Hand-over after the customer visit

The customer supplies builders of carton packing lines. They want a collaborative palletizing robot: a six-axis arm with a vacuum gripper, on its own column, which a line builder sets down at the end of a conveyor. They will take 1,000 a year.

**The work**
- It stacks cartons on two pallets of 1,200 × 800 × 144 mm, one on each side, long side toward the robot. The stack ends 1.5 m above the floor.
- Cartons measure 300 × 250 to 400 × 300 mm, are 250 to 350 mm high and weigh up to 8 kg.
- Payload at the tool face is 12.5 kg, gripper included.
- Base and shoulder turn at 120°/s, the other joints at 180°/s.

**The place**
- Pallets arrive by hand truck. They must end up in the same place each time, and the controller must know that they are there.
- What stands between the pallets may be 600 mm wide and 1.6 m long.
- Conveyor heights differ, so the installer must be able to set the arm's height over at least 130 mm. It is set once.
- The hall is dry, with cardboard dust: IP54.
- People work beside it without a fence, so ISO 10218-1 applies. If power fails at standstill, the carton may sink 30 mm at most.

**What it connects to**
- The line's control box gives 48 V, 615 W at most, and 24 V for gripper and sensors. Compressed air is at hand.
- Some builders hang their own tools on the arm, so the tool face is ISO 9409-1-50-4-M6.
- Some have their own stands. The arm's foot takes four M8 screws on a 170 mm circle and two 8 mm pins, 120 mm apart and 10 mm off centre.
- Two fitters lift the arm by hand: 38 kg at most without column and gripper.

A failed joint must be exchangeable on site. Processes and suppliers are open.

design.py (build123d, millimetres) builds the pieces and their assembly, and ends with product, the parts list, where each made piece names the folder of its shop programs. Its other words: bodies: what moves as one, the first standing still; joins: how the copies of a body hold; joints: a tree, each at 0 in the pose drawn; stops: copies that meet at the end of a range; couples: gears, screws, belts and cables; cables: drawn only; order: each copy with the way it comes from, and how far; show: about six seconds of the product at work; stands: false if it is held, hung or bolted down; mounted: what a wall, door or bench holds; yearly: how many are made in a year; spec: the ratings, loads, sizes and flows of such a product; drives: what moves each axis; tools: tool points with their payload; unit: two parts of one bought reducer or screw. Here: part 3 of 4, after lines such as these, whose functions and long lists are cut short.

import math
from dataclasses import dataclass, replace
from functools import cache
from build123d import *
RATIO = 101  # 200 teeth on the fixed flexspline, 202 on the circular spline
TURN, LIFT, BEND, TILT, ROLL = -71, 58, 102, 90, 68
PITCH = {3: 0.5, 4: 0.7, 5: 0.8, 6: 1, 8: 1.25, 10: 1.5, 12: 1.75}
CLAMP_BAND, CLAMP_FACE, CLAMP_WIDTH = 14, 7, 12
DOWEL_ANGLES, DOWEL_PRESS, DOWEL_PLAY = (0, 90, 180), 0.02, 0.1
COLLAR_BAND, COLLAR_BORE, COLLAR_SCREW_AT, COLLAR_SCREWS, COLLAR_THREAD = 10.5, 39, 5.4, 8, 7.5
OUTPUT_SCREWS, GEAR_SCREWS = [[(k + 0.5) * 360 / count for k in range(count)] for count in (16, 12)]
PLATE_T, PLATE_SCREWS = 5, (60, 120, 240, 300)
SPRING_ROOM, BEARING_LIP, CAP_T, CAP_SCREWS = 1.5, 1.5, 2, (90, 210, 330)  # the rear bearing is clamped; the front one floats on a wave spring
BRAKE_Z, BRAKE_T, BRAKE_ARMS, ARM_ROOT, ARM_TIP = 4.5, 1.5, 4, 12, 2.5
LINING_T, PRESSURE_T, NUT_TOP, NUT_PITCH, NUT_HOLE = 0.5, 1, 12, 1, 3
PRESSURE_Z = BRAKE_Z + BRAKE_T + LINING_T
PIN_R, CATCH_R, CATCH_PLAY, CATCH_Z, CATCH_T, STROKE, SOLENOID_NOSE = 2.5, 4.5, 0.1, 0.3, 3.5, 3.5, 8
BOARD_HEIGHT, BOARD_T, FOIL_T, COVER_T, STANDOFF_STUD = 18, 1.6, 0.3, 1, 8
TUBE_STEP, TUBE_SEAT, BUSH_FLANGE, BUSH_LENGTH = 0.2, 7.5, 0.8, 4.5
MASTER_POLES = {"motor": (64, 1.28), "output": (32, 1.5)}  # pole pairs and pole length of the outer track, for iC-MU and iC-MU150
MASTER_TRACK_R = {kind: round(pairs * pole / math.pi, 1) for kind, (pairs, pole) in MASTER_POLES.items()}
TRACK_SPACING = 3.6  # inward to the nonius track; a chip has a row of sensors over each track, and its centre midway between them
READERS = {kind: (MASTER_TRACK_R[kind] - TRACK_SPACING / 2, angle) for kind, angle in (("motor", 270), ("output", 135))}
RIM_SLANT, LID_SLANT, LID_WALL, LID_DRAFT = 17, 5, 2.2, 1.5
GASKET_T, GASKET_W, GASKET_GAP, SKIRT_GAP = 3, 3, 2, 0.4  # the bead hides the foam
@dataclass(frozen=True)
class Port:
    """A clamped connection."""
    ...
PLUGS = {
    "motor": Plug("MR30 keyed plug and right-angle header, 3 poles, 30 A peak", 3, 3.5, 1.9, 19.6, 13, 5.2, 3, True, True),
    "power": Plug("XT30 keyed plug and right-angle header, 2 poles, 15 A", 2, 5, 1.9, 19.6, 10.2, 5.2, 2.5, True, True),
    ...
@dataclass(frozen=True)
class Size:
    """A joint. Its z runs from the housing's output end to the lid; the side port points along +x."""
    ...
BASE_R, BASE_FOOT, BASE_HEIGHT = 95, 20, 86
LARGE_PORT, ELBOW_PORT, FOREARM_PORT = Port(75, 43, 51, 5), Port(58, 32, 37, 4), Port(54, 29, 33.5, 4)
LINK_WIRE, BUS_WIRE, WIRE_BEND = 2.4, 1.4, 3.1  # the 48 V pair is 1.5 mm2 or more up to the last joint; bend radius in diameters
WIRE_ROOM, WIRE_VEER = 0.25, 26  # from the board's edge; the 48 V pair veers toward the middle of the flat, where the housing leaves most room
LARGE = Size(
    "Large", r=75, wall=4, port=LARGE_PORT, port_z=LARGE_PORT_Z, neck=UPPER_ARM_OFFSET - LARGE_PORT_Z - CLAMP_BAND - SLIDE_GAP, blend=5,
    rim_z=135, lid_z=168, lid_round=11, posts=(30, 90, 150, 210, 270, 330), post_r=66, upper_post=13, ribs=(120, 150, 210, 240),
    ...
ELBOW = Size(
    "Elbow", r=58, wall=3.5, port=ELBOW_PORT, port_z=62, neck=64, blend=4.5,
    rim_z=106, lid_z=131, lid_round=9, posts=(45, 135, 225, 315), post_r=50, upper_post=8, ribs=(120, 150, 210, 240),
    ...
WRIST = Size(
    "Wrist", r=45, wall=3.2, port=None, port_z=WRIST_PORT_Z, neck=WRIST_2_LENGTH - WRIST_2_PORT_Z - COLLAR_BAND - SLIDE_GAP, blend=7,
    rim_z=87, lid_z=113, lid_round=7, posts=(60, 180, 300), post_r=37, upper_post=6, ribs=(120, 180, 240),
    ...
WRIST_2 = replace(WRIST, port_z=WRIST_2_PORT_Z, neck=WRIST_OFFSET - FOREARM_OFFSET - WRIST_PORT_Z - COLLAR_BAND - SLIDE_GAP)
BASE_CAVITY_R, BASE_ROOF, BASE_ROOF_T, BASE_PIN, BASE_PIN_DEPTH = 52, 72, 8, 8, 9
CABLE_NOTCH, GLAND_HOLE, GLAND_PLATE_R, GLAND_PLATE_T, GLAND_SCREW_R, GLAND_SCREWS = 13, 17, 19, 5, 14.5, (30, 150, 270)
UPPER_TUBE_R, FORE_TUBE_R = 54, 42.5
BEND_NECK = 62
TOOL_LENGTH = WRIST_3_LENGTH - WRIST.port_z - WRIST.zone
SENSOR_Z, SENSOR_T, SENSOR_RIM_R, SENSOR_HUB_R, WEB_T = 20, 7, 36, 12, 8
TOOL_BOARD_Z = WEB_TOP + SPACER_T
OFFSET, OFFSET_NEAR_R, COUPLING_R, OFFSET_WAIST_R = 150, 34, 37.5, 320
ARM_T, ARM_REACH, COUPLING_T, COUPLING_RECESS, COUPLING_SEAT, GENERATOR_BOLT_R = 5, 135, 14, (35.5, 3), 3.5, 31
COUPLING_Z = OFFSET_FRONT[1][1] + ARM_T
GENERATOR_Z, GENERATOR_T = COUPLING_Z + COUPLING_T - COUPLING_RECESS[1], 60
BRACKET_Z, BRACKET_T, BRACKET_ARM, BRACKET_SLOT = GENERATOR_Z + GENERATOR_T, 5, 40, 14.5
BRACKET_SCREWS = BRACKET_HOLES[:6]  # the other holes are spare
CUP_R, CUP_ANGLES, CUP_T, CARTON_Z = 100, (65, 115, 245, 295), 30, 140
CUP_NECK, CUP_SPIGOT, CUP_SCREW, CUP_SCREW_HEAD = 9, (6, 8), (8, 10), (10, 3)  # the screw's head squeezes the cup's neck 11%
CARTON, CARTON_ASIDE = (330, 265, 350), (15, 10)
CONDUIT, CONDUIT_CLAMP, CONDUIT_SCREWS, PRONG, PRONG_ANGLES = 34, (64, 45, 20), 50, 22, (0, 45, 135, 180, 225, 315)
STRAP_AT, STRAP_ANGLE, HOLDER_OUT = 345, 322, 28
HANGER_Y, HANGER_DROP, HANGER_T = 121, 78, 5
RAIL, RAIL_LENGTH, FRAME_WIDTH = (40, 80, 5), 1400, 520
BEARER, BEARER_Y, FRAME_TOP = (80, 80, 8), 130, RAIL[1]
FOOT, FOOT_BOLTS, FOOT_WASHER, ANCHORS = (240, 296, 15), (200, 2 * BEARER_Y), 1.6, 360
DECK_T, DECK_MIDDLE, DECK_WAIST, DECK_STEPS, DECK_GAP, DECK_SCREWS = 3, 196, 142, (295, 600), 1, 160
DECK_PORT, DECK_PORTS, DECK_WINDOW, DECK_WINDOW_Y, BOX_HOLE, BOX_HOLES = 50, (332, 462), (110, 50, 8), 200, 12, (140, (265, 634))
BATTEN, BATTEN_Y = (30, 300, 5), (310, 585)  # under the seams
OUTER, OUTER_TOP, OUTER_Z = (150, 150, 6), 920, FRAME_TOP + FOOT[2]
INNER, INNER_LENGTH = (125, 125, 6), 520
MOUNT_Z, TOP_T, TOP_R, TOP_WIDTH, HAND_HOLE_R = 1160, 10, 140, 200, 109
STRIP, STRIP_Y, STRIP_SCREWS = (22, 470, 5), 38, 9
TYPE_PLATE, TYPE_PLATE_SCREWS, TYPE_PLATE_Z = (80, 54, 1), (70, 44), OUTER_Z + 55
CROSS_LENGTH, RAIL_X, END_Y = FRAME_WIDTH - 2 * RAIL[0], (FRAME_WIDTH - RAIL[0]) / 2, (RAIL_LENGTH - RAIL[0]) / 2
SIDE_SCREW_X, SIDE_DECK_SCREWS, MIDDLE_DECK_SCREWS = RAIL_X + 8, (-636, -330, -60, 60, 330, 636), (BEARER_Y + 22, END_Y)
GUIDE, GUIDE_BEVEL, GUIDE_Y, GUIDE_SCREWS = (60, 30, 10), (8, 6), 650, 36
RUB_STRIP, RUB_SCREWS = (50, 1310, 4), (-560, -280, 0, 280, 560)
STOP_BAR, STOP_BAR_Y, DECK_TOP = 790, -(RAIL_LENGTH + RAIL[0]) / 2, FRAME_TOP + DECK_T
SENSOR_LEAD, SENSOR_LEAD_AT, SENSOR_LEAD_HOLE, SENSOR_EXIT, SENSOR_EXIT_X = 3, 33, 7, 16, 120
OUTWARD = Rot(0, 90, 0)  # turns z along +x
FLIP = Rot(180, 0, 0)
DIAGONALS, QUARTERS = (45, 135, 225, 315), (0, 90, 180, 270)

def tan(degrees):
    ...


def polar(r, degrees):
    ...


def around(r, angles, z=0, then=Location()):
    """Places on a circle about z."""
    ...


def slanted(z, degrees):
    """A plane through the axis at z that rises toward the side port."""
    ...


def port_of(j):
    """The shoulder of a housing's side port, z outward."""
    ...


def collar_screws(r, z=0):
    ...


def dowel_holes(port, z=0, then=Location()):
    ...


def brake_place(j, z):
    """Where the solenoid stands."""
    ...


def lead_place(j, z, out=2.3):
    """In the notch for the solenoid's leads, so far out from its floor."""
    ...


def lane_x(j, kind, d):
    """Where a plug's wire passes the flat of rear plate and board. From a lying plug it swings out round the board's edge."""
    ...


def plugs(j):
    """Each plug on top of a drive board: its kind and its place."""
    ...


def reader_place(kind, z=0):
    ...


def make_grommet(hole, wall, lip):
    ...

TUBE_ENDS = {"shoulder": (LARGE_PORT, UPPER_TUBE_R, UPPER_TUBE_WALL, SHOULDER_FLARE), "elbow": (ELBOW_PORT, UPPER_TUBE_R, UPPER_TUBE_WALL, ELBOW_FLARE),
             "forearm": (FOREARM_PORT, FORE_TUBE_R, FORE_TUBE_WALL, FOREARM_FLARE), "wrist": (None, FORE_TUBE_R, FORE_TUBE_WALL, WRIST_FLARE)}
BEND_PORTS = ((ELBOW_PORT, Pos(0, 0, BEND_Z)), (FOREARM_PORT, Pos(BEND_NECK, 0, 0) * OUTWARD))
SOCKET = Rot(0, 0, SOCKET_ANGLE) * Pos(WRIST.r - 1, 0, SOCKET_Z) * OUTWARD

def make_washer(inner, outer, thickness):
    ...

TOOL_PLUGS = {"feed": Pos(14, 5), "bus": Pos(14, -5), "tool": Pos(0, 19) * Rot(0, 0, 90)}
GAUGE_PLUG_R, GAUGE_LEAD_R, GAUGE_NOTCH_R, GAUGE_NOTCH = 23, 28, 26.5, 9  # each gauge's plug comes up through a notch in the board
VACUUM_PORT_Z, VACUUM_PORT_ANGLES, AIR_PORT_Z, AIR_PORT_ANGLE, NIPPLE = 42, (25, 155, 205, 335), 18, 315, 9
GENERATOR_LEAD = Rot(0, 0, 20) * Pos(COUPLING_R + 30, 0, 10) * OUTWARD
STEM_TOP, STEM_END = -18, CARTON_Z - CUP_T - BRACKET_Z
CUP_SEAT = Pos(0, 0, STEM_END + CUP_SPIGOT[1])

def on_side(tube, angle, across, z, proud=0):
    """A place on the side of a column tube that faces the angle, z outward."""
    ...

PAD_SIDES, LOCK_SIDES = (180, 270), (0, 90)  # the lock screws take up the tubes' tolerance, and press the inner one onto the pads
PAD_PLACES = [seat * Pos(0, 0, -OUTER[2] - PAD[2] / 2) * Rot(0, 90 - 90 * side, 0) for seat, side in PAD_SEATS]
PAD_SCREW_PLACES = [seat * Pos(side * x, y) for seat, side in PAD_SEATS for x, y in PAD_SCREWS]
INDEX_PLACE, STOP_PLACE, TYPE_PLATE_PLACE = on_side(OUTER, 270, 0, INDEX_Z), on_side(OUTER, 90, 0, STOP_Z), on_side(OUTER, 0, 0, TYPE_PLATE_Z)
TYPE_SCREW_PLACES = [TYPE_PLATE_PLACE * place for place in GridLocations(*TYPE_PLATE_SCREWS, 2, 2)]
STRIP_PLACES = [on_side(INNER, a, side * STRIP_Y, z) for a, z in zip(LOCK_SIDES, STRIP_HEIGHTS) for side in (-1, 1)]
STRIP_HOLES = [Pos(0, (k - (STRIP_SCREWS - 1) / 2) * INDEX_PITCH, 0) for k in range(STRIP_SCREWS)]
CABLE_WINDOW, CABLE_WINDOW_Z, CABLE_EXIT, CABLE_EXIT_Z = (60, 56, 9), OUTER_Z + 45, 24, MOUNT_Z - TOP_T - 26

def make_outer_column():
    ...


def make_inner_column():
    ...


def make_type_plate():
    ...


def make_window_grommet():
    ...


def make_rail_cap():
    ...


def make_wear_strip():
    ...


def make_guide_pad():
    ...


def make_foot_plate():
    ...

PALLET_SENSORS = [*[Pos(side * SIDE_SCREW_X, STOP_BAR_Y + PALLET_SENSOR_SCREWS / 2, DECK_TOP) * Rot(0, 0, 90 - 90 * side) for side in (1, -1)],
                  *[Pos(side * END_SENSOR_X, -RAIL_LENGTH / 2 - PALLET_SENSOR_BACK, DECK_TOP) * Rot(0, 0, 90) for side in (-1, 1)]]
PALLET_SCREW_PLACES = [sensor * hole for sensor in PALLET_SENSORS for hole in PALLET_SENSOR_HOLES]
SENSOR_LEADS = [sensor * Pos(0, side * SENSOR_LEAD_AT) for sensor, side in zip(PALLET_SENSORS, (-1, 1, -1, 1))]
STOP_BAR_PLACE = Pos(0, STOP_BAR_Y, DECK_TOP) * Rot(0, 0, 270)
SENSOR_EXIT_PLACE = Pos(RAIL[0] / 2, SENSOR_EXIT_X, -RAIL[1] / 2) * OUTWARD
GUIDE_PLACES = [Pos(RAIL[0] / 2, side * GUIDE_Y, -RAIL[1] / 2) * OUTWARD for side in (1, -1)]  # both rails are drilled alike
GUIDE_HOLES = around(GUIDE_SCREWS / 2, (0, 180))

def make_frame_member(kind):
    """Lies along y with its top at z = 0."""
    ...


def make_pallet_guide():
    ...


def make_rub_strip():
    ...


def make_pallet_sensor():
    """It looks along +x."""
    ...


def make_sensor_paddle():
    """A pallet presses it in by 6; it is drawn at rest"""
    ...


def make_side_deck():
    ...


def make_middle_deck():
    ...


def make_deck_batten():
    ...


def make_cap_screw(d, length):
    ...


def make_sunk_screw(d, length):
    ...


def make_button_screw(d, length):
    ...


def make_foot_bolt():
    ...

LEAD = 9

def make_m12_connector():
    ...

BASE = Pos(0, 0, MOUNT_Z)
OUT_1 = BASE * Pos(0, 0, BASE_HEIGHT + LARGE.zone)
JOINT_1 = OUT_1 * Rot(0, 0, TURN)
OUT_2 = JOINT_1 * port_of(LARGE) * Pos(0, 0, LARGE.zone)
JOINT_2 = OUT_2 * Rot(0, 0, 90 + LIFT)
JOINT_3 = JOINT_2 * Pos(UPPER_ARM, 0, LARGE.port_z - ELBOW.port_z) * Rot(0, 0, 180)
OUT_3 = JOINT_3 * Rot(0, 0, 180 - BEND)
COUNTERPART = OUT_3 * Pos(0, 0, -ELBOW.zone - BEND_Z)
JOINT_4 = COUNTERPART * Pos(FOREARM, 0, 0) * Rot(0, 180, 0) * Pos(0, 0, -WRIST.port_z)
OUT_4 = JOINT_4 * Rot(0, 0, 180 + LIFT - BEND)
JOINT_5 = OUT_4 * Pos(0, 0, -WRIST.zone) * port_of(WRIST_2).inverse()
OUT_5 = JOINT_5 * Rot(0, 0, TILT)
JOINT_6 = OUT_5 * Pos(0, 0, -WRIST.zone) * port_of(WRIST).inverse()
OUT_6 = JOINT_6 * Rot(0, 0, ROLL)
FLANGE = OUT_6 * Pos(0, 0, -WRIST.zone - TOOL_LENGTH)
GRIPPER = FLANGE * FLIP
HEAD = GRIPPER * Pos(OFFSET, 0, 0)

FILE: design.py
@dataclass
class Drive:
    name: str
    size: Size
    frame: Location
    output: Location
    housing_body: str
    output_body: str
    angle: float
    housing_moves: bool = False


DRIVES = [
    Drive("base", LARGE, JOINT_1, OUT_1, "shoulder", "stand", TURN, True),
    Drive("shoulder", LARGE, JOINT_2, OUT_2, "upper arm", "shoulder", LIFT, True),
    Drive("elbow", ELBOW, JOINT_3, OUT_3, "upper arm", "forearm", -BEND),
    Drive("wrist 1", WRIST, JOINT_4, OUT_4, "forearm", "wrist link 1", LIFT - BEND - 90),
    Drive("wrist 2", WRIST_2, JOINT_5, OUT_5, "wrist link 1", "wrist link 2", TILT),
    Drive("wrist 3", WRIST, JOINT_6, OUT_6, "wrist link 2", "tool", ROLL),
]


def level(z):
    return [Pos(0, 0, z)]


@cache
def layout(j):
    """Each piece of a joint: what carries it, and its places."""
    on_board = lambda kind: [Pos(0, 0, j.board_z + BOARD_T) * at for k, at in plugs(j).values() if k == kind]
    bearings = level(j.floor_z - j.bearing_t) + level(j.plate_z - j.bearing_t)
    carried = {
        "housing": {
            "housing": level(0), "stator": level(0), "shaft seal": [Pos(0, 0, j.boss_z + 4) * FLIP], "bearing outer ring": bearings,
            "bearing spring": level(j.floor_z - j.bearing_t - SPRING_ROOM), "rear plate": level(0), "plate screw": around(j.plate_screw_r, PLATE_SCREWS, j.plate_z),
            "bearing cap": level(j.plate_z), "cap screw": around(j.cap_screw_r, CAP_SCREWS, j.plate_z + CAP_T),
            "solenoid": [brake_place(j, j.can_z)], "flexspline": level(0), "outer race": level(0),
            "gear screw": around(j.fixed_r, GEAR_SCREWS, j.race_z + 1, FLIP), "slide ring": level(0),
            "thermal foil": level(j.board_z - FOIL_T), "drive board": level(j.board_z), "tube bush": level(j.board_z + BOARD_T),
            **{f"{kind} read head": [reader_place(kind, j.board_z)] for kind in READERS},
            "motor plug": on_board("motor"), "power plug": on_board("power"), "bus plug": on_board("bus"), "brake plug": [lead_place(j, j.board_z) * FLIP],
            "lid standoff": around(j.post_r, j.posts, j.board_z + BOARD_T), "cover plate": level(j.cover_z),
            "gasket": [slanted(j.rim_z, RIM_SLANT).location * Pos(j.bead_x / 2, 0, (GASKET_GAP - GASKET_T) / 2)],
            "lid": level(0), "lid screw": around(j.post_r, j.posts, j.recess_z)},
        "output": {
            "circular spline": level(0), "inner race": level(0), "output flange": level(0), "cable tube": level(0), "hub seal": level(j.flange_t - 2.5),
            "output screw": around(j.output_r, OUTPUT_SCREWS, j.flange_t - 5, FLIP), "output encoder ring": level(j.plate_z)},
        "rotor": {
            "rotor shaft": level(0), "magnet rotor": level(0), "bearing inner ring": bearings, "wave generator": level(0), "brake hub": level(j.plate_z),
            "brake lining": level(j.plate_z + BRAKE_Z - LINING_T) + level(j.plate_z + BRAKE_Z + BRAKE_T), "pressure washer": level(j.plate_z + PRESSURE_Z),
            "brake spring": level(j.plate_z + PRESSURE_Z + PRESSURE_T), "preload ring": level(j.plate_z), "motor encoder ring": level(j.plate_z)},
        "clutch": {"brake ring": level(j.plate_z + BRAKE_Z)},
        "brake": {"plunger": [brake_place(j, j.can_z)], "brake catch": [brake_place(j, j.plate_z + CATCH_Z)], "catch screw": [brake_place(j, j.plate_z + CATCH_Z + CATCH_T)]},
    }
    return {piece: (carrier, places) for carrier, pieces in carried.items() for piece, places in pieces.items()}


IN_ALL_JOINTS = ("plate screw", "cap screw", "solenoid", "plunger", "brake catch", "catch screw", "motor encoder ring", "motor read head", "output read head",
                 "motor plug", "power plug", "bus plug", "brake plug", "lid screw")
BY_SHAFT = ("hub seal", "output encoder ring", "tube bush", "brake hub", "brake lining", "pressure washer", "preload ring")


def title(j, piece):
    """The name of a joint's piece; the large joints and the elbow share those named Arm."""
    if piece in IN_ALL_JOINTS:
        return piece.capitalize()
    if piece == "housing" and j == WRIST_2:
        return "Long wrist housing"
    return f"{'Arm' if piece in BY_SHAFT and j.port else j.name} {piece}"


def fitted(j, piece, part):
    """All copies of a joint's piece."""
    return [(d.output if layout(d.size)[piece][0] == "output" else d.frame) * place * part
            for d in DRIVES if title(d.size, piece) == title(j, piece) for place in layout(d.size)[piece][1]]


def each(places, part, frame=Location()):
    return [frame * place * part for place in places]


def many(name, count, first=1):
    return [f"{name}-{first + k}" for k in range(count)]


def named(drive, *pieces):
    """The copies of these pieces in one joint."""
    copies = []
    for piece in pieces:
        name, count = title(drive.size, piece), lambda d: len(layout(d.size)[piece][1])
        before = sum(count(d) for d in DRIVES[:DRIVES.index(drive)] if title(d.size, piece) == name)
        copies += many(name, count(drive), before + 1)
    return copies


@dataclass
class Connection:
    at: Location
    port: Port | None
    kind: str
    number: int
    body: str
    socket: str
    spigot: str


CLAMPED = [
    Connection(BASE * Pos(0, 0, BASE_HEIGHT), LARGE_PORT, "Large", 1, "stand", "Base-1", "Large output flange-1"),
    Connection(JOINT_1 * port_of(LARGE), LARGE_PORT, "Large", 2, "shoulder", "Large housing-1", "Large output flange-2"),
    Connection(JOINT_2 * port_of(LARGE), LARGE_PORT, "Large", 3, "upper arm", "Large housing-2", "Shoulder tube end-1"),
    Connection(JOINT_3 * port_of(ELBOW), ELBOW_PORT, "Elbow", 1, "upper arm", "Elbow housing-1", "Elbow tube end-1"),
    Connection(COUNTERPART * BEND_PORTS[0][1], ELBOW_PORT, "Elbow", 2, "forearm", "Counterpart-1", "Elbow output flange-1"),
    Connection(COUNTERPART * BEND_PORTS[1][1], FOREARM_PORT, "Forearm", 1, "forearm", "Counterpart-1", "Forearm tube end-1"),
]
SCREWED = [
    Connection(JOINT_4 * port_of(WRIST), None, "Wrist", 1, "forearm", "Wrist housing-1", "Wrist tube end-1"),
    Connection(JOINT_5 * port_of(WRIST_2), None, "Wrist", 2, "wrist link 1", "Long wrist housing-1", "Wrist output flange-1"),
    Connection(JOINT_6 * port_of(WRIST), None, "Wrist", 3, "wrist link 2", "Wrist housing-2", "Wrist output flange-2"),
    Connection(FLANGE * Pos(0, 0, TOOL_LENGTH), None, "Wrist", 4, "tool", "Tool shell-1", "Wrist output flange-3"),
]
UPPER_ROOT, UPPER_TIP, FORE_ROOT, FORE_TIP = CLAMPED[2].at, CLAMPED[3].at, CLAMPED[5].at, SCREWED[0].at


def dowel_places(d):
    return [c.at * place for c in CLAMPED if c.port.dowel == d for place in dowel_holes(c.port, c.port.dowel_depth - 2 * d)]


def dowels(c):
    alike, count = [other for other in CLAMPED if other.port.dowel == c.port.dowel], len(DOWEL_ANGLES)
    return many("Large dowel" if c.port == LARGE_PORT else "Dowel", count, count * alike.index(c) + 1)


def clamp_halves(port):
    return [c.at * place for c in CLAMPED if c.port == port for place in around(0, (0, 180), CLAMP_FACE)]


ARM_STRAP = UPPER_ROOT * Pos(0, 0, STRAP_AT - LARGE.neck) * Rot(0, 0, STRAP_ANGLE)
WRIST_STRAP = SCREWED[1].at * Pos(0, 0, -10) * Rot(0, 0, 270)
HANGER = Pos(0, HANGER_Y + HANGER_T, MOUNT_Z - TOP_T) * Rot(90, 0, 0)
CONDUIT_CLAMPS = [HANGER * Pos(0, -HANGER_DROP, 0) * FLIP, HEAD * Pos(0, ARM_REACH, COUPLING_Z)]
GENERATOR, BRACKET = HEAD * Pos(0, 0, GENERATOR_Z), HEAD * Pos(0, 0, BRACKET_Z)
CUPS = [BRACKET * place for place in around(CUP_R, CUP_ANGLES)]
FITTINGS = [cup * Pos(0, 0, STEM_TOP) * Rot(0, 0, turn) for cup, turn in zip(CUPS, (-80, 80, -80, 80))]
GLAND_PLATE = BASE * Pos(0, 0, BASE_ROOF - GLAND_PLATE_T)
GLAND = GLAND_PLATE * FLIP
CONNECTOR, AIR_END, GRIPPER_END, SENSOR_END = [Pos(x, STOP_BAR_Y - 150, z) * Rot(90, 0, 0) for x, z in ((0, 14), (-32, 7.5), (32, 7.5), (SENSOR_EXIT_X, 7.5))]
DECKS, RAILS = around(0, (0, 180), FRAME_TOP), around(RAIL_X, (0, 180), FRAME_TOP)
GUIDES = [rail * place for rail, place in zip(RAILS, GUIDE_PLACES)]
RUB_STRIPS = [Pos(side * FRAME_WIDTH / 2, 0, RAIL[1] / 2) * Rot(0, side * 90, 0) for side in (1, -1)]
RAIL_CAPS = [member * Pos(0, side * length / 2, -RAIL[1] / 2) * Rot(-90 * side, 0, 0)
             for members, length in ((RAILS, RAIL_LENGTH), ([STOP_BAR_PLACE] * 2, STOP_BAR)) for member, side in zip(members, (1, -1))]
DECK_SCREW_PLACES = [*[Pos(side * SIDE_SCREW_X, y, DECK_TOP) for side in (1, -1) for y in SIDE_DECK_SCREWS[1:]],  # a sensor's screw takes the first hole
                     *[place for y in MIDDLE_DECK_SCREWS + BATTEN_Y for place in Pos(0, 0, DECK_TOP) * GridLocations(DECK_SCREWS, 2 * y, 2, 2).locations]]


# Cables

LINK_WIRES = (("red", "power", 0.5, (1, 1)), ("black", "power", -0.5, (-1, 1)),  # colour, plug, pin, lane in the tube
              ("white", "bus", -0.5, (1, -1)), ("black", "bus", 0.5, (-1, -1)))


def spot(frame, x, y, z):
    return [round(v, 2) for v in (frame * Pos(x, y, z)).position]


def way(frame, x, y, z):
    return [round(v, 5) for v in ((frame * Pos(x, y, z)).position - frame.position).normalized()]


def passes(body, frame, point, direction):
    return [body, spot(frame, *point), way(frame, *direction)]


def laid(body, frame, corners, d):
    """A run of straights with a round bend at each corner."""
    points = [Vector(*c) for c in corners]
    legs = [(b - a).normalized() for a, b in zip(points, points[1:])]
    run = [(points[0], legs[0])]
    for corner, before, after in zip(points[1:], legs, legs[1:]):
        reach = WIRE_BEND * d * tan(before.get_angle(after) / 2)
        run += [(corner - before * reach, before), (corner + after * reach, after)]
    run.append((points[-1], legs[-1]))
    return [passes(body, frame, p, v) for k, (p, v) in enumerate(run) if k == 0 or (p - run[k - 1][0]).length > 0.3]


def back(run):
    return [[body, point, [-v for v in direction]] for body, point, direction in reversed(run)]


def cable(d, colour, through):
    return {"d": d, "finish": f"{colour} plastic", "through": through}


def from_plug(kind, at, board, pin, d):
    """The corners of a wire that leaves a plug on a board at that height; it goes on level from the last."""
    plug, on = PLUGS[kind], Pos(0, 0, board + BOARD_T) * at * Pos(0, pin * PLUGS[kind].pitch)
    if plug.lying:
        return [spot(on, plug.length, 0, plug.height / 2)]
    return [spot(on, 0, 0, plug.height), spot(on, 0, 0, plug.height + WIRE_BEND * d + 0.4)]


def through_centre(drive, wire, d):
    """From the board down the cable tube to its mouth."""
    j, (_, plug, pin, (u, v)) = drive.size, wire
    start, lane = from_plug(*plugs(j)[f"centre {plug}"], j.board_z, pin, d), (2 * u, 2 * v)
    top = laid(drive.housing_body, drive.frame, [*start, (*lane, start[-1][2]), (*lane, j.board_z - 6)], d)
    return top + [passes(drive.output_body, drive.output, (*lane, j.tube_z + 5), (0, 0, -1))]


def through_port(drive, wire, d):
    """From the board down past the rear plate and out of the side port."""
    j, (_, plug, pin, (u, v)) = drive.size, wire
    start, x, low = from_plug(*plugs(j)[f"port {plug}"], j.board_z, pin, d), lane_x(j, plug, d), j.port_z - 2 * u
    mouth, y, z = start[-1]
    if PLUGS[plug].lying:
        corner = mouth + WIRE_BEND * d * tan(WIRE_VEER / 2)
        start, y = [*start, (corner, y, z)], y - (x - corner) * tan(WIRE_VEER)
    return laid(drive.housing_body, drive.frame, [*start, (x, y, z), (x, y, low), (j.neck + 1, 2 * v, low), (j.neck + 5, 2 * v, low)], d)


def link_cables():
    """The power pair and the bus pair, from the gland through every joint to the tool board."""
    base, shoulder, elbow, wrist_1, wrist_2, wrist_3 = DRIVES
    cables = []
    for wire in LINK_WIRES:
        colour, plug, pin, (u, v) = wire
        big, middle, small = (d if plug == "power" else BUS_WIRE for d in (LARGE.wire, LINK_WIRE, WRIST.wire))
        kind, lane = "feed" if plug == "power" else plug, (2 * u, 2 * v)
        top, arch = from_plug(kind, TOOL_PLUGS[kind], TOOL_BOARD_Z, pin, small)
        bend = laid("forearm", COUNTERPART, [(*lane, 45), (*lane, 30), (30, 2 * v, 2 * u), (BEND_NECK + 30, 2 * v, 2 * u)], 4 * middle)
        tool = laid("tool", FLANGE, [(*lane, arch[2] + 7), (*lane, arch[2]), arch, top], small)
        cables += [cable(d, colour, run) for d, run in (
            (big, [passes("stand", GLAND, (2 * u, -2 * v, -8), (0, 0, -1))] + back(through_centre(base, wire, big))),
            (big, through_port(base, wire, big) + back(through_centre(shoulder, wire, big))),
            (middle, through_port(shoulder, wire, middle) + back(through_port(elbow, wire, middle))),
            (middle, through_centre(elbow, wire, middle) + bend + back(through_port(wrist_1, wire, middle))),
            (middle, through_centre(wrist_1, wire, middle) + back(through_port(wrist_2, wire, middle))),
            (middle, through_centre(wrist_2, wire, middle) + back(through_port(wrist_3, wire, middle))),
            (small, through_centre(wrist_3, wire, small) + tool))]
    return cables


def joint_cables(drive):
    """Three motor phases and the solenoid's two leads."""
    j, cables = drive.size, []
    for pin, colour in zip((-1, 0, 1), ("yellow", "green", "blue")):
        (x, y, z), = from_plug(*plugs(j)["motor"], j.board_z, pin, j.wire)
        lane, low = lane_x(j, "motor", j.wire), j.stator_z + j.stator_t - 1.5
        cables.append(cable(j.wire, colour, laid(drive.housing_body, drive.frame, [(j.stator_r - 2, y, low), (lane, y, low), (lane, y, z), (x, y, z)], j.wire)))
    for side in (-1, 1):
        plug, low = lead_place(j, 0) * Pos(0.6 * side, 0, 0), j.can_z - 5
        corners = [spot(brake_place(j, low), 1.5 + 0.6 * side, -4.7, 0), spot(plug, 0, 0, low), spot(plug, 0, 0, j.board_z - PLUGS["brake"].height)]
        cables.append(cable(1, "orange", laid(drive.housing_body, drive.frame, corners, 1)))
    return cables

def outer_cables():
    """The robot's lead, the conduit, and the gripper's air tubes and cable."""
    low, deck, edge, exit_z = CABLE_WINDOW_Z, DECK_TOP + 7, STOP_BAR_Y - RAIL[0] / 2, CABLE_EXIT_Z
    column, hand = CONDUIT_CLAMPS
    mouth = spot(column, 0, -CONDUIT_CLAMP[2] / 2, CONDUIT_CLAMP[1] / 2)
    across_deck = lambda x: [(x, 0, low), (x, -150, low), (x, -230, deck), (x, edge - 25, deck)]
    to_floor = lambda plug: [*across_deck(plug.position.X / 2), spot(plug, 0, 0, -40), spot(plug, 0, 0, 0)]
    from_floor = lambda plug, lane: [*to_floor(plug)[::-1], (lane, 20, exit_z), (lane, mouth[1], exit_z), (lane, *mouth[1:])]
    slack = lambda body, *points: [passes(body, BASE, p, v) for p, v in points]
    on_head = lambda *points: [passes("tool", HEAD, p, v) for p, v in points]
    in_clamp = lambda body, at, y, sense, x=0: passes(body, at, (x, y, CONDUIT_CLAMP[1] / 2), (0, sense, 0))
    in_holder = lambda z: passes("upper arm", ARM_STRAP, (UPPER_TUBE_R + HOLDER_OUT, 0, z), (0, 0, 1))
    nipple = lambda angle, z, sense: passes("tool", GENERATOR * Rot(0, 0, angle), (COUPLING_R + NIPPLE, 0, z), (sense, 0, 0))
    half = CONDUIT_CLAMP[2] / 2
    return [
        cable(LEAD, "black", laid("stand", Location(), [spot(GLAND, 0, 0, -8), *to_floor(CONNECTOR)], LEAD)),
        cable(8, "black", laid("stand", Location(), from_floor(AIR_END, -4), 8)),
        cable(6, "black", laid("stand", Location(), from_floor(GRIPPER_END, 4.5), 6)),
        cable(CONDUIT, "black", [
            in_clamp("stand", column, -half, 1), in_clamp("stand", column, half, 1),
            *slack("stand", ((55, 180, -192), (1, 0.2, 0)), ((112, 168, -120), (0.3, -0.2, 1))),
            *slack("shoulder", ((142, 152, -40), (0.1, -0.3, 1)), ((138, 108, 60), (0, -0.4, 1))),
            *slack("upper arm", ((160, 40, 270), (0.1, -0.3, 1))), in_holder(-half), in_holder(half),
            *slack("upper arm", ((288, 0, 492), (1, 0.2, 0))),
            *slack("forearm", ((368, 14, 410), (0.35, 0, -1)), ((415, 0, 282), (0.55, -0.1, -1))),
            *slack("tool", ((565, -18, 172), (1, -0.1, -0.2))), in_clamp("tool", hand, half, -1), in_clamp("tool", hand, -half, -1)]),
        cable(8, "black", [in_clamp("tool", hand, -half, -1, -5), in_clamp("tool", hand, -half - PRONG / 2, -1, -5),
                           *on_head(((20, 78, 5), (0.7, -0.5, -0.6)), ((38, 58, -32), (0.3, -0.5, -1)), ((54, 6, -64), (0.2, -1, 0)), ((66, -60, -12), (0, -0.2, 1))),
                           nipple(AIR_PORT_ANGLE, AIR_PORT_Z, -1)]),
        cable(6, "black", [in_clamp("tool", hand, -half, -1, 5), in_clamp("tool", hand, -half - PRONG / 2, -1, 5),
                           *on_head(((42, 84, -4), (0.7, -0.3, -1)), ((74, 66, -48), (1, -0.7, 0)), ((96, 38, -18), (0, -0.2, 1))),
                           passes("tool", GENERATOR * GENERATOR_LEAD, (0, 0, 0), (0, 0, -1))]),
        *[cable(6, "black", [nipple(angle, VACUUM_PORT_Z, 1), passes("tool", GENERATOR, (math.copysign(82, x), math.copysign(55, y), 38), (0, y, 0)),
                             passes("tool", fitting, (16, 0, -8), (-1, 0, 0))])
          for angle, fitting in zip(VACUUM_PORT_ANGLES, FITTINGS) for x, y in [polar(1, angle)]],
        cable(2.4, "grey", [passes("tool", FLANGE * SOCKET, (0, 0, -5), (0, 0, -1)), passes("tool", FLANGE, *from_plug("tool", TOOL_PLUGS["tool"], TOOL_BOARD_Z, 0, 2.4), (0, -1, 0))]),
        *[cable(0.6, "orange", laid("tool", FLANGE * Rot(0, 0, angle), [(GAUGE_LEAD_R, 0, SENSOR_Z + SENSOR_T + 0.5), (GAUGE_LEAD_R, 0, arch[2]), arch, top], 0.6))
          for angle in DIAGONALS for top, arch in [from_plug("gauge", Pos(GAUGE_PLUG_R, 0), TOOL_BOARD_Z, 0, 0.6)]],
    ]


def sensor_cables():
    """From each pallet sensor down into the stop bar, along it, and out to the plug."""
    cables = []
    for lead, level in zip(SENSOR_LEADS, (1, 1, -1, -1)):
        x, y, z = lead.position
        aside, up = math.copysign(1.7, x), 1.7 * level
        lane, low = SENSOR_EXIT_X + aside, z - RAIL[1] / 2 + up
        corners = [(x, y, z), (x, y, low), (lane, y, low), (lane, STOP_BAR_Y - 50, low), spot(SENSOR_END, aside, up, -40), spot(SENSOR_END, aside, up, 0)]
        cables.append(cable(SENSOR_LEAD, "black", laid("stand", Location(), corners, SENSOR_LEAD)))
    return cables


# Bill of materials, joins and order of assembly

GREY, BLUE, BRIGHT, BLACK = "#87858a paint", "#93bfe0 plastic", "aluminium", "#222226 paint"
ALUMINIUM, CASTING, STEEL, SHEET = "aluminium 6061-T6", "aluminium A356", "mild steel S235", "aluminium 5052-H32"


def made(name, material, finish):
    return {name: {"folder": name.lower().replace(" ", "_"), "material": material, "finish": finish}}


def bought(name, sold_as, finish=None, grams=None, **more):
    return {name: {"bought": sold_as, **{key: value for key, value in (("finish", finish), ("grams", grams)) if value}, **more}}


def thread(d, at, z0, z1, male=False, pitch=None):
    return {"male": male, "d": d, "pitch": pitch or PITCH[d], "from": spot(at, 0, 0, z0), "to": spot(at, 0, 0, z1)}


def standoff(name, length):
    threads = [thread(3, Location(), 0, -STANDOFF_STUD, male=True), thread(3, Location(), length, length - 5)]
    return bought(name, f"hexagon spacer M3 x {length}, male-female", "nickel", round(0.16 * length + 0.3, 1), material="brass", threads=threads)


# Estimated grams of flexspline, circular spline, wave generator, inner race, outer race, stator and magnet rotor
UNIT_GRAMS = {"Large": (260, 570, 380, 900, 820, 950, 300), "Elbow": (110, 250, 160, 380, 370, 490, 150), "Wrist": (60, 130, 80, 160, 170, 210, 50)}


def plug_piece(name, kind, finish="white plastic", use=""):
    return bought(name, PLUGS[kind].sold_as + use, finish, PLUGS[kind].grams, material="PA6")


def ring_tracks(kind):
    (pairs, pole), r = MASTER_POLES[kind], MASTER_TRACK_R[kind]
    return f"master track of {pairs} pole pairs at radius {r:g} (poles {pole:g} mm), nonius track of {pairs - 1} at radius {r - TRACK_SPACING:g}"


def joint_pieces(j):
    name = lambda piece: title(j, piece)
    gear = f"hollow strain wave reducer size {j.gear}, {RATIO}:1, high-torque hat type, with sealed crossed roller bearing"
    motor = f"frameless servo motor {2 * j.stator_r:g} x {j.stator_t}, 48 V, {j.motor_nm} N m"
    units = [(p, gear, "steel") for p in ("flexspline", "circular spline", "wave generator", "inner race", "outer race")] + [("stator", motor, "copper"), ("magnet rotor", motor, "nickel")]
    entries = [
        made(name("housing"), CASTING, GREY), made(name("lid"), "ASA", BLUE), made(name("gasket"), "foam", "black rubber"),
        *[made(name(p), ALUMINIUM, BRIGHT) for p in ("output flange", "cable tube", "rear plate")],
        made(name("rotor shaft"), "steel C45", "steel"), *[made(name(p), "steel C45", "blackened steel") for p in ("brake hub", "preload ring")],
        made(name("brake catch"), "alloy steel 42CrMo4", "steel"), *[made(name(p), "spring steel", "steel") for p in ("brake ring", "pressure washer")],
        made(name("bearing cap"), STEEL, "zinc steel"), made(name("thermal foil"), "silicone", "light grey rubber"), made(name("tube bush"), "acetal (POM)", "white plastic"),
        made(name("slide ring"), "PTFE", "light grey plastic"), made(name("cover plate"), SHEET, BRIGHT), made(name("drive board"), "FR4", "green plastic"),
        *[bought(name(p), sold_as, finish, grams, material="steel") for (p, sold_as, finish), grams in zip(units, UNIT_GRAMS[j.name])],
        *[bought(name(p), f"BEARING {j.bearing}") for p in ("bearing inner ring", "bearing outer ring")],
        bought(name("shaft seal"), f"radial shaft seal {j.shaft} x {2 * j.seal_r:g} x 4", "black rubber", 3, material="rubber NBR"),
        bought(name("hub seal"), f"radial shaft seal {2 * j.hub_r:g} x {2 * j.hub_r + 7:g} x 4", "black rubber", 3, material="rubber NBR"),
        bought(name("bearing spring"), f"wave spring washer for bearing {j.bearing}, free height 3", "steel", round(j.bearing_r / 24, 1), material="spring steel", flexible=True),
        bought(name("brake spring"), f"disc spring {j.shaft + 17} x {j.shaft + 5.4} x {j.disc_t}, free height {j.disc_free}", "steel", round(5 * j.disc_t), material="spring steel"),
        bought(name("brake lining"), f"aramid friction washer {2 * j.clutch_r:g} x {2 * j.hub_r:g} x {LINING_T}, friction 0.35", "#8a6a3c plastic", 0.5, material="phenolic laminate"),
        bought(name("motor encoder ring"), "nonius magnetic encoder ring 56 x 41 on steel, " + ring_tracks("motor"), "dark grey plastic", 18, material="steel"),
        bought(name("output encoder ring"), f"nonius magnetic encoder ring 34.5 x {2 * (j.tube_r - TUBE_STEP):g} on steel, " + ring_tracks("output"), "dark grey plastic", 7, material="steel"),
        bought(name("motor read head"), f"absolute read head module iC-MU, for two tracks {TRACK_SPACING} mm apart, 20 bit, SPI, 5 V", "black plastic", 0.5, material="FR4"),
        bought(name("output read head"), f"absolute read head module iC-MU150, for two tracks {TRACK_SPACING} mm apart, 19 bit, SPI, 5 V", "black plastic", 0.5, material="FR4"),
        bought(name("solenoid"), "tubular pull solenoid with return spring, 12 V 2 W", "zinc steel", 10, material="steel", threads=[thread(SOLENOID_NOSE, Location(), 0, PLATE_T, True, pitch=1)]),
        bought(name("plunger"), "tubular pull solenoid with return spring, 12 V 2 W", "steel", 3, material="steel",
               threads=[thread(3, Pos(0, 0, PLATE_T + CATCH_Z), 0, -6)]),
        plug_piece(name("motor plug"), "motor", "#e8c820 plastic"), plug_piece(name("power plug"), "power", "#e8c820 plastic"),
        plug_piece(name("bus plug"), "bus", "#4aa040 plastic"), plug_piece(name("brake plug"), "brake"), standoff(name("lid standoff"), j.upper_post),
        bought(name("gear screw"), f"ISO4762 M{j.bolt}x{j.gear_screw}"), bought(name("output screw"), f"ISO4762 M{j.bolt}x{j.output_screw}"),
        bought(name("plate screw"), "ISO4762 M3x12"), bought(name("cap screw"), "ISO7380 M3x8"), bought(name("catch screw"), "ISO10642 M3x8"),
        bought(name("lid screw"), "button head screw M3 x 8 with captive sealing washer", "stainless steel", 0.6, material="stainless steel 304", threads=[thread(3, Location(), 0, -7.5, True)]),
    ]
    pieces = {key: value for entry in entries for key, value in entry.items()}
    pieces[name("inner race")]["threads"] = [thread(j.bolt, at, j.race_z, j.race_z + 12) for at in around(j.output_r, OUTPUT_SCREWS)]
    pieces[name("rotor shaft")]["threads"] = [thread(j.shaft, Pos(0, 0, j.plate_z), NUT_TOP, j.hub_top - 1.5, True, NUT_PITCH)]
    pieces[name("preload ring")]["threads"] = [thread(j.shaft, Location(), NUT_TOP, j.hub_top, False, NUT_PITCH)]
    return pieces


def other_pieces():
    stem_thread = lambda z0, z1, male=False: [thread(14, Location(), z0, z1, male, pitch=1)]
    entries = [
        *[made(n, STEEL, BLACK) for n in ("Rail", "End member", "Bearer", "Stop bar", "Side deck", "Middle deck", "Deck batten", "Foot plate", "Outer column", "Inner column",
                                          "Top plate", "Conduit hanger")],
        made("Wear strip", STEEL, "blackened steel"), made("Type plate", SHEET, "black anodised"), made("Rub strip", ALUMINIUM, BRIGHT), made("Gland plate", ALUMINIUM, BRIGHT),
        made("Guide pad", "brass C360", "brass"), made("Counterpart", CASTING, GREY), made("Sensor disc", "aluminium 7075-T6", BRIGHT), made("Tool board", "FR4", "green plastic"),
        *[made(n, ALUMINIUM, BRIGHT) for n in ("Pallet guide", "Base", "Upper arm tube", "Forearm tube", "Tool shell", "Tool plate", "Large clamp half", "Elbow clamp half", "Forearm clamp half")],
        *[made(f"{end.capitalize()} tube end", ALUMINIUM, BRIGHT) for end in TUBE_ENDS],
        *[made(f"{kind} flat ring", "rubber NBR", "black rubber") for kind in ("Large", "Elbow", "Forearm", "Wrist")],
        *[made(n, ALUMINIUM, "black anodised") for n in ("Offset plate", "Coupling", "Cup bracket", "Conduit arm")],
        *[bought(n, sold_as) for n, sold_as in (
            ("Foot bolt", "ISO4017 M8x25"),
            ("Base bolt", "ISO4762 M8x25"), ("Base pin", "ISO2338 8x16"), ("Clamp screw", "ISO4762 M5x16"),
            ("Large dowel", "ISO2338 5x10"), ("Dowel", "ISO2338 4x8"), ("Sensor dowel", "ISO2338 4x8"), ("Tool seal", "ORING 79x1.5"), ("Foot washer", "ISO7089 M8"),
            ("Collar screw", "ISO10642 M4x10"), ("Sensor hub screw", "ISO4762 M4x16"), ("Sensor rim screw", "ISO4762 M4x14"), ("Tool board screw", "ISO4762 M3x8"),
            ("Tool pin", "ISO2338 6x16"), ("Tool screw", "ISO4762 M6x16"), ("Coupling screw", "ISO4762 M6x16"), ("Generator screw", "ISO4762 M5x16"),
            ("Conduit screw", "ISO4762 M5x50"))],
        bought("Strip screw", "ISO10642 M4x10", "zinc steel"), bought("Deck screw", "ISO7380 M5x8", "zinc steel"), bought("Bracket screw", "ISO4762 M5x12", "zinc steel"),
        bought("Gland", "GLAND M16", "nickel"), bought("Guide screw", "ISO10642 M4x16", "zinc steel"),
        *[bought(n, sold_as, "zinc steel") for n, sold_as in (
            ("Lock screw", "ISO4762 M10x16"), ("Stop screw", "ISO4762 M10x20"), ("Pad screw", "ISO7380 M5x12"), ("Index screw", "ISO7380 M5x10"), ("Type plate screw", "ISO7380 M3x6"),
            ("Rub strip screw", "ISO10642 M5x10"), ("Pallet sensor screw", "ISO4762 M5x12"), ("Gland screw", "ISO4762 M3x12"))],
        bought("Pallet sensor", "pallet sensor with paddle, 24 V 20 mA", "black plastic", 110, material="PA6-GF30"),
        bought("Sensor paddle", "pallet sensor with paddle, 24 V 20 mA", "light grey plastic", 10, material="acetal (POM)"),
        bought("Sensor connector", "M12 cable plug, 8 poles, 24 V 2 A", "black plastic", 15, material="PA6"),
        bought("Sensor grommet", "cable grommet for a 16 mm hole", "black rubber", 1, material="rubber NBR"),
        bought("Deck grommet", "cable grommet for a 50 mm hole", "black rubber", 5, material="rubber NBR"),
        bought("Rail cap", "ribbed plug for 80 x 40 x 5 tube", "black rubber", 20, material="TPE"),
        bought("Window grommet", "rubber edge protection profile for 6 mm plate", "black rubber", 8, material="rubber EPDM"),
        bought("Air coupling", "push-in coupling for 8 mm tube", "nickel", 18, material="brass"),
        bought("Gripper connector", "M12 cable plug, 5 poles, 24 V 4 A", "black plastic", 15, material="PA6"),
        bought("Index plunger", "flanged index plunger, 10 mm pin", "black plastic", 130, material="steel"),
        bought("Column grommet", "cable grommet for a 24 mm hole", "black rubber", 2, material="rubber NBR"),
        bought("Ferrite", "ferrite sleeve for 9 mm cable", "black plastic", 45, material="ferrite"),
        bought("Lead connector", "M23 round cable plug, 48 V 30 A and bus pair", "nickel", 130, material="brass"),
        bought("Tool socket", "M8 panel socket, 8 poles, 24 V 2 A", "nickel", 5, material="brass", threads=[thread(8, Location(), 0, -5, True, pitch=1)]),
        bought("Board spacer", "spacer 3.2 x 6 x 1.5", "nickel", 0.3, material="brass"),
        bought("Strain gauge", "foil strain gauge, two half bridges, 1 kohm", "orange plastic", 0.1, material="PET"),
        plug_piece("Tool power plug", "feed"), plug_piece("Tool bus plug", "bus", "#4aa040 plastic", ", for the tool board"),
        plug_piece("Socket plug", "tool"), plug_piece("Gauge plug", "gauge"),
        bought("Vacuum generator", "Venturi vacuum generator with normally open valve and vacuum switch, 24 V", "black plastic", 330, material="aluminium",
               threads=[thread(5, Pos(at), GENERATOR_T, GENERATOR_T - 10) for at in BRACKET_SCREWS]),
        bought("Edge guard", "rubber edge protection profile for 5 mm plate", "black rubber", 8, material="rubber EPDM"),
        bought("Cup stem", "suction cup holder M14 x 1", "black plastic", 28, material="aluminium",
               threads=[*stem_thread(STEM_TOP, STEM_END - 7, True), thread(5, Location(), STEM_TOP, STEM_TOP + 7), thread(CUP_SCREW[0], CUP_SEAT, 0, -CUP_SCREW[1] - 2)]),
        bought("Cup screw", "hollow screw M8 x 10 with 20 mm head, for suction cups", "aluminium", 3, material="aluminium", threads=[thread(CUP_SCREW[0], Location(), 0, -CUP_SCREW[1], True)]),
        bought("Knob nut", "fluted knob nut M14 x 1", "black plastic", 10, material="PA6-GF30", threads=stem_thread(0, 16)),
        bought("Elbow fitting", "push-in swivel elbow M5 with sealing ring, for 6 mm tube", "black plastic", 5, material="brass", threads=[thread(5, Location(), 0, 5, True)]),
        bought("Bellows cup", "bellows suction cup 55 mm", "#e6e2d4 rubber", 18, material="silicone"),
        bought("Conduit clamp", "end bracket for 34 mm jointed conduit", "black plastic", 40, material="PA6-GF30"),
        bought("Arm strap", "worm drive hose clip 100 to 120", "stainless steel", 35, material="stainless steel 304", flexible=True),
        bought("Wrist strap", "worm drive hose clip 80 to 100", "black paint", 30, material="stainless steel 304", flexible=True),
        bought("Arm conduit holder", "conduit saddle for 108 mm tube", "black plastic", 20, material="PA6"),
        bought("Wrist conduit holder", "conduit saddle for 90 mm tube", "black plastic", 18, material="PA6"),
        bought("Carton", "filled carton {} x {} x {}".format(*CARTON), "#b07c52 paint", 6000, material="card", prop=True),
    ]
    return {key: value for entry in entries for key, value in entry.items()}


def bodies():
    carried = {
        "stand": [], "shoulder": [],
        "upper arm": ["Shoulder tube end-1", "Upper arm tube-1", "Elbow tube end-1", "Arm strap-1", "Arm conduit holder-1"],
        "forearm": ["Counterpart-1", "Forearm tube end-1", "Forearm tube-1", "Wrist tube end-1"],
        "wrist link 1": ["Wrist strap-1", "Wrist conduit holder-1"], "wrist link 2": [],
        "tool": copies_in(tool_flange_steps() + gripper_steps()),
    }
    for c in CLAMPED + SCREWED:
        carried[c.body] += copies_in(connection_steps(c)) + (dowels(c) if c.port else [])
    for d in DRIVES:
        body = {"housing": d.housing_body, "output": d.output_body, "rotor": f"{d.name} rotor", "clutch": f"{d.name} brake ring", "brake": f"{d.name} brake pin"}
        for piece, (carrier, _) in layout(d.size).items():
            carried.setdefault(body[carrier], []).extend(named(d, piece))
    return carried


def joint_joins(drive):
    """Only stator, magnets and encoder rings are bonded, each before it goes into the joint."""
    pairs = [("stator", "housing", "glue"), ("shaft seal", "housing", "press"), ("slide ring", "housing", "press"), ("magnet rotor", "rotor shaft", "glue"),
             ("bearing inner ring", "rotor shaft", "press"), ("wave generator", "rotor shaft", "press"), ("motor encoder ring", "preload ring", "glue"),
             ("cable tube", "output flange", "press"), ("hub seal", "output flange", "press"), ("output encoder ring", "cable tube", "glue"),
             ("tube bush", "drive board", "press"), *[(f"{kind} read head", "drive board", "solder") for kind in READERS],
             *[(f"{kind} plug", "drive board", "solder") for kind in ("motor", "power", "bus", "brake")]]
    return [[copy, *named(drive, base), how] for piece, base, how in pairs for copy in named(drive, piece)]


def put(copies, frame, direction, travel):
    """A step; a direction of 1 or -1 is along the frame's z."""
    return {"put": copies, "from": way(frame, *((0, 0, direction) if direction in (1, -1) else direction)), "travel": travel}


def group(name, first, steps, frame, direction, travel):
    """Builds a group aside, and puts it in."""
    return [{"group": name, "steps": [{"put": first}, *steps]}, put([f"@{name}"], frame, direction, travel)]


def copies_in(steps):
    return [copy for step in steps for copy in (copies_in(step["steps"]) if "group" in step else step["put"]) if copy[0] != "@"]


def joint_steps(drive, frame, direction):
    """A joint is built and run in as a whole, and then joined to the arm; it is exchanged the same way."""
    j, at, number = drive.size, drive.frame, DRIVES.index(drive) + 1
    one = lambda side, travel, *pieces: put(named(drive, *pieces), at, side, travel)
    sub = lambda name, first, steps, side, travel: group(f"{drive.name} {name}", named(drive, first), steps, at, side, travel)
    front, rear = zip(named(drive, "bearing inner ring"), named(drive, "bearing outer ring"))
    lower, upper = named(drive, "brake lining")
    dowel = [put(dowels(c), at, -1, 15) for c in CLAMPED if [c.spigot] == named(drive, "output flange")]
    steps = [
        one(1, j.lid_z, "stator"), one(-1, j.seat_z + 10, "shaft seal"), one(1, j.lid_z, "bearing spring"),
        *sub("rotor set", "rotor shaft", [one(1, 80, "magnet rotor"), put(list(front), at, -1, 80)], 1, j.lid_z),
        *sub("plate set", "rear plate", [one(-1, 30, "solenoid", "plunger"), one(1, 25, "brake catch"), one(1, 25, "catch screw")], 1, 80), one(1, 60, "plate screw"),
        put(list(rear), at, 1, 60), one(1, 60, "bearing cap"), one(1, 60, "cap screw"),
        one(-1, j.seat_z + 10, "flexspline", "circular spline", "wave generator", "inner race", "outer race"), one(-1, j.seat_z + 20, "gear screw"), one(-1, 15, "slide ring"),
        *sub("output set", "output flange", [one(1, 15, "hub seal"), *dowel], -1, 40), one(-1, 50, "output screw"),
        one(1, 60, "brake hub"), put([lower], at, 1, 60), one(1, 60, "brake ring"), put([upper], at, 1, 60), one(1, 60, "pressure washer"), one(1, 60, "brake spring"),
        *sub("nut set", "preload ring", [one(1, 15, "motor encoder ring")], 1, 60),
        *sub("tube set", "cable tube", [one(1, 15, "output encoder ring")], 1, j.lid_z), one(1, 60, "thermal foil"),
        *sub("board set", "drive board", [one(-1, 15, "motor read head", "output read head", "brake plug"), one(1, 15, "motor plug", "power plug", "bus plug"), one(1, 15, "tube bush")], 1, 50),
        one(1, 60, "lid standoff"),
    ]
    return group(f"joint {number}", named(drive, "housing"), steps, frame, direction, 30)


def lid_steps(drive):
    """A joint is shut once the wires on both its sides are plugged in."""
    return [put(named(drive, piece), drive.frame, 1, 60) for piece in ("cover plate", "gasket", "lid", "lid screw")]


def connection_steps(c):
    ring = {"put": [f"{c.kind} flat ring-{c.number}"], "in_place": "opened"}  # stretched over the connection
    if not c.port:
        screws = many("Collar screw", COLLAR_SCREWS, (c.number - 1) * COLLAR_SCREWS + 1)
        return [*[put([screw], c.at * place, 1, 20) for screw, place in zip(screws, collar_screws(0))], ring]
    halves, screws = many(f"{c.kind} clamp half", 2, 2 * c.number - 1), many("Clamp screw", 2, 2 * CLAMPED.index(c) + 1)
    return [*[put([copy], c.at, (0, side, 0), c.port.r + 10) for pair in (halves, screws) for copy, side in zip(pair, (1, -1))], ring]


def stand_steps():
    floor = Location()
    side = lambda angle: Rot(0, 0, angle) * OUTWARD
    from_sides = lambda name, count, angles, travel, first=1: [put(many(name, count, first + k * count), side(angle), 1, travel) for k, angle in enumerate(angles)]
    return [
        {"put": ["Rail-1"]}, put(many("End member", 2) + many("Bearer", 2), floor, (-1, 0, 0), 30), put(["Rail-2"], floor, (-1, 0, 0), 30), put(["Stop bar-1"], side(270), 1, 30),
        *group("outer column", ["Foot plate-1"], [
            put(["Outer column-1"], floor, 1, 30), put(["Window grommet-1"], side(270), 1, 20), put(many("Guide pad", 8), floor, 1, 280), *from_sides("Pad screw", 8, PAD_SIDES, 25),
            put(["Type plate-1"], side(0), 1, 20), put(many("Type plate screw", 4), side(0), 1, 20)], floor, 1, 30),
        put(many("Foot washer", 4), floor, 1, 20), put(many("Foot bolt", 4), floor, 1, 40),
        put(many("Rail cap", 2), side(90), 1, 25), *from_sides("Rail cap", 1, (0, 180), 25, first=3), put(["Sensor grommet-1"], side(270), 1, 20),
        *[step for name, count in (("Pallet guide", 1), ("Guide screw", 2), ("Rub strip", 1), ("Rub strip screw", len(RUB_SCREWS))) for step in from_sides(name, count, (0, 180), 30)],
        *[step for k in (1, 2) for step in group(f"middle deck {k}", [f"Middle deck-{k}"], [put(many("Deck batten", 2, 2 * k - 1), floor, -1, 20)], floor, 1, 40)],
        put(many("Side deck", 2), floor, 1, 40), put(many("Deck screw", len(DECK_SCREW_PLACES)), floor, 1, 25), put(many("Deck grommet", 4), floor, 1, 20),
        put(many("Pallet sensor", 4) + many("Sensor paddle", 4), floor, 1, 20), put(many("Pallet sensor screw", 8), floor, 1, 90),
        *group("inner column", ["Top plate-1"], [
            put(["Inner column-1"], floor, -1, 30), put(["Conduit hanger-1"], floor, -1, 30), put(many("Base pin", 2), floor, 1, 25), put(["Column grommet-1"], side(90), 1, 20),
            *from_sides("Wear strip", 2, LOCK_SIDES, 30), *from_sides("Strip screw", 2 * STRIP_SCREWS, LOCK_SIDES, 80)], floor, 1, INNER_LENGTH),
        put(["Index plunger-1"], INDEX_PLACE, 1, 40), put(many("Index screw", 2), INDEX_PLACE, 1, 50), put(["Stop screw-1"], STOP_PLACE, 1, 30), *from_sides("Lock screw", 4, LOCK_SIDES, 30),
        *group("base set", ["Base-1"], [put(copies, floor, -1, 100) for copies in (["Gland plate-1"], many("Gland screw", 3), ["Gland-1"], ["Ferrite-1"])], floor, 1, 40),
        put(many("Base bolt", 4), floor, 1, 100), put(["Lead connector-1", "Air coupling-1", "Gripper connector-1", "Sensor connector-1"], floor, 1, 40),
    ]


def tube_steps(name, root, tube, tip, frame):
    steps = [put([root], frame, -1, 40), put([tip], frame, 1, 40), *[put(dowels(c), c.at, -1, 15) for c in CLAMPED if c.spigot in (root, tip)]]
    return group(name, [tube], steps, frame, 1, 30)


def tool_flange_steps():
    return group("tool flange", ["Tool shell-1"], [
        *group("sensor", ["Sensor disc-1"], [put(many("Strain gauge", 4), FLANGE, 1, 10)], FLANGE, -1, 40), put(many("Sensor rim screw", 6), FLANGE, -1, 40),
        *group("tool plate set", ["Tool plate-1"], [put(many("Sensor dowel", 2), FLANGE, 1, 15), {"put": ["Tool seal-1"], "in_place": "opened"}], FLANGE, -1, 30),
        put(many("Sensor hub screw", 6) + many("Board spacer", 3), FLANGE, 1, 60),
        *group("tool board set", ["Tool board-1"], [put(["Tool power plug-1", "Tool bus plug-1", "Socket plug-1", *many("Gauge plug", 4)], FLANGE, 1, 15)], FLANGE, 1, 40),
        put(many("Tool board screw", 3), FLANGE, 1, 45), put(["Tool socket-1"], FLANGE * SOCKET, 1, 20)], FLANGE, -1, 30)


def gripper_steps():
    down = lambda copies, travel=40: put(copies, GRIPPER, 1, travel)
    return [
        down(["Tool pin-1"]), down(["Offset plate-1"]), down(many("Tool screw", 4)), down(["Conduit arm-1"]), down(["Coupling-1"]), down(many("Coupling screw", 4)),
        down(["Conduit clamp-2"]), down(many("Conduit screw", 2, 3), 60), down(["Vacuum generator-1"]), down(many("Generator screw", 4), 80),
        *group("cup set", ["Cup bracket-1"], [
            *[put([guard], cup, (1, 0, 0), 70) for guard, cup in zip(many("Edge guard", 4), CUPS)],
            *[step for k in range(1, 5) for step in group(f"holder {k}", [f"Cup stem-{k}"], [put([f"Knob nut-{k}"], GRIPPER, -1, 50)], GRIPPER, 1, 40)],
            put(many("Knob nut", 4, 5), GRIPPER, -1, 30), put(many("Elbow fitting", 4), GRIPPER, -1, 20), down(many("Bellows cup", 4)), down(many("Cup screw", 4))], GRIPPER, 1, 60),
        down(many("Bracket screw", len(BRACKET_SCREWS))), down(["Carton-1"]),
    ]


def order():
    base, shoulder, elbow, wrist_1, wrist_2, wrist_3 = DRIVES
    return [
        *stand_steps(),
        *joint_steps(base, OUT_1, 1), *connection_steps(CLAMPED[0]), *joint_steps(shoulder, OUT_2, 1), *connection_steps(CLAMPED[1]),
        *tube_steps("upper arm set", "Shoulder tube end-1", "Upper arm tube-1", "Elbow tube end-1", UPPER_ROOT), *connection_steps(CLAMPED[2]),
        *joint_steps(elbow, UPPER_ROOT, 1), *connection_steps(CLAMPED[3]), put(["Counterpart-1"], OUT_3, -1, 30), *connection_steps(CLAMPED[4]),
        *tube_steps("forearm set", "Forearm tube end-1", "Forearm tube-1", "Wrist tube end-1", FORE_ROOT), *connection_steps(CLAMPED[5]),
        *joint_steps(wrist_1, FORE_ROOT, 1), *connection_steps(SCREWED[0]), *joint_steps(wrist_2, OUT_4, -1), *connection_steps(SCREWED[1]),
        *joint_steps(wrist_3, OUT_5, -1), *connection_steps(SCREWED[2]), *tool_flange_steps(), *connection_steps(SCREWED[3]),
        *[step for drive in DRIVES for step in lid_steps(drive)],
        put(["Conduit clamp-1"], CONDUIT_CLAMPS[0], 1, 30), put(many("Conduit screw", 2), CONDUIT_CLAMPS[0], 1, 60),
        put(["Arm conduit holder-1"], ARM_STRAP, (1, 0, 0), 30), {"put": ["Arm strap-1"], "in_place": "threaded"},
        put(["Wrist conduit holder-1"], WRIST_STRAP, (1, 0, 0), 30), {"put": ["Wrist strap-1"], "in_place": "threaded"},
        *gripper_steps(),
    ]


def joints_of(d):
    """The axis, its rotor, the brake ring that slips on the rotor when it is caught at speed, and the brake pin."""
    on, moves = (d.output_body, d.housing_body) if d.housing_moves else (d.housing_body, d.output_body)
    line = {"at": spot(d.frame, 0, 0, d.size.port_z), "axis": way(d.frame, 0, 0, 1)}
    return [
        {"name": d.name, "type": "hinge", "on": on, "moves": moves, **line, "range": [-360 - d.angle, 360 - d.angle]},
        {"name": f"{d.name} rotor", "type": "hinge", "on": d.housing_body, "moves": f"{d.name} rotor", **line},
        {"name": f"{d.name} brake slip", "type": "hinge", "on": f"{d.name} rotor", "moves": f"{d.name} brake ring", **line,
         "holds_by": [named(d, "brake lining")[1], *named(d, "brake ring")]},  # the disc spring presses the lining
        {"name": f"{d.name} brake", "type": "slide", "on": d.housing_body, "moves": f"{d.name} brake pin", "at": spot(d.frame * brake_place(d.size, d.size.can_z), 0, 0, 0),
         "axis": line["axis"], "range": [0, STROKE], "holds_by": named(d, "solenoid", "plunger")},  # held down by current, and up by the solenoid's spring
    ]


def reach(seconds, base, shoulder, elbow, roll, tilt=0):
    return {"move": {"base": base, "shoulder": shoulder, "elbow": elbow, "wrist 1": shoulder + elbow, "wrist 2": tilt, "wrist 3": roll}, "seconds": seconds}


if __name__ == "__main__":
    assembly = Compound(children=[
        *each(RAILS, make_frame_member("rail")),  # Rail
        *each(GUIDES, make_pallet_guide()),  # Pallet guide
        *each([guide * hole * Pos(0, 0, GUIDE[2]) for guide in GUIDES for hole in GUIDE_HOLES], make_sunk_screw(4, 16)),  # Guide screw
        *each(around(END_Y, (90, 270), FRAME_TOP), make_frame_member("end")),  # End member
        *each(around(BEARER_Y, (90, 270), FRAME_TOP), make_frame_member("bearer")),  # Bearer
        STOP_BAR_PLACE * make_frame_member("stop"),  # Stop bar-1
        *each(RUB_STRIPS, make_rub_strip()),  # Rub strip
        *each([strip * Pos(0, y, RUB_STRIP[2]) for strip in RUB_STRIPS for y in RUB_SCREWS], make_sunk_screw(5, 10)),  # Rub strip screw
        *each(PALLET_SENSORS, make_pallet_sensor()),  # Pallet sensor
        *each(PALLET_SENSORS, make_sensor_paddle()),  # Sensor paddle
        *each(PALLET_SCREW_PLACES, make_cap_screw(5, 12)),  # Pallet sensor screw
        STOP_BAR_PLACE * SENSOR_EXIT_PLACE * Pos(0, 0, -RAIL[2]) * make_grommet(SENSOR_EXIT, RAIL[2], 1.5),  # Sensor grommet-1
        SENSOR_END * make_m12_connector(),  # Sensor connector-1
        *each(DECKS, make_side_deck()),  # Side deck
        *each(DECKS, make_middle_deck()),  # Middle deck
        *each([deck * Pos(side * DECK_SCREWS / 2, sum(BATTEN_Y) / 2) for deck in DECKS for side in (-1, 1)], make_deck_batten()),  # Deck batten
        *each([deck * Pos(0, y) for deck in DECKS for y in DECK_PORTS], make_grommet(DECK_PORT, DECK_T, 2)),  # Deck grommet
        *each(DECK_SCREW_PLACES, make_button_screw(5, 8)),  # Deck screw
        Pos(0, 0, FRAME_TOP) * make_foot_plate(),  # Foot plate-1
        *each(GridLocations(*FOOT_BOLTS, 2, 2), make_washer(8.4, 16, FOOT_WASHER), Pos(0, 0, OUTER_Z)),  # Foot washer
        *each(GridLocations(*FOOT_BOLTS, 2, 2), make_foot_bolt(), Pos(0, 0, OUTER_Z + FOOT_WASHER)),  # Foot bolt
        *each(RAIL_CAPS, make_rail_cap()),  # Rail cap
        on_side(OUTER, 270, 0, CABLE_WINDOW_Z) * make_window_grommet(),  # Window grommet-1
        Location() * make_outer_column(),  # Outer column-1
        TYPE_PLATE_PLACE * make_type_plate(),  # Type plate-1
        *each([place * Pos(0, 0, TYPE_PLATE[2]) for place in TYPE_SCREW_PLACES], make_button_screw(3, 6)),  # Type plate screw
        *each(PAD_PLACES, make_guide_pad()),  # Guide pad
        *each(PAD_SCREW_PLACES, make_button_screw(5, 12)),  # Pad screw
        Location() * make_inner_column(),  # Inner column-1
        on_side(INNER, 90, 0, CABLE_EXIT_Z, -INNER[2]) * make_grommet(CABLE_EXIT, INNER[2], 1.5),  # Column grommet-1
        *each(STRIP_PLACES, make_wear_strip()),  # Wear strip
        *each([strip * hole * Pos(0, 0, STRIP[2]) for strip in STRIP_PLACES for hole in STRIP_HOLES], make_sunk_screw(4, 10)),  # Strip screw
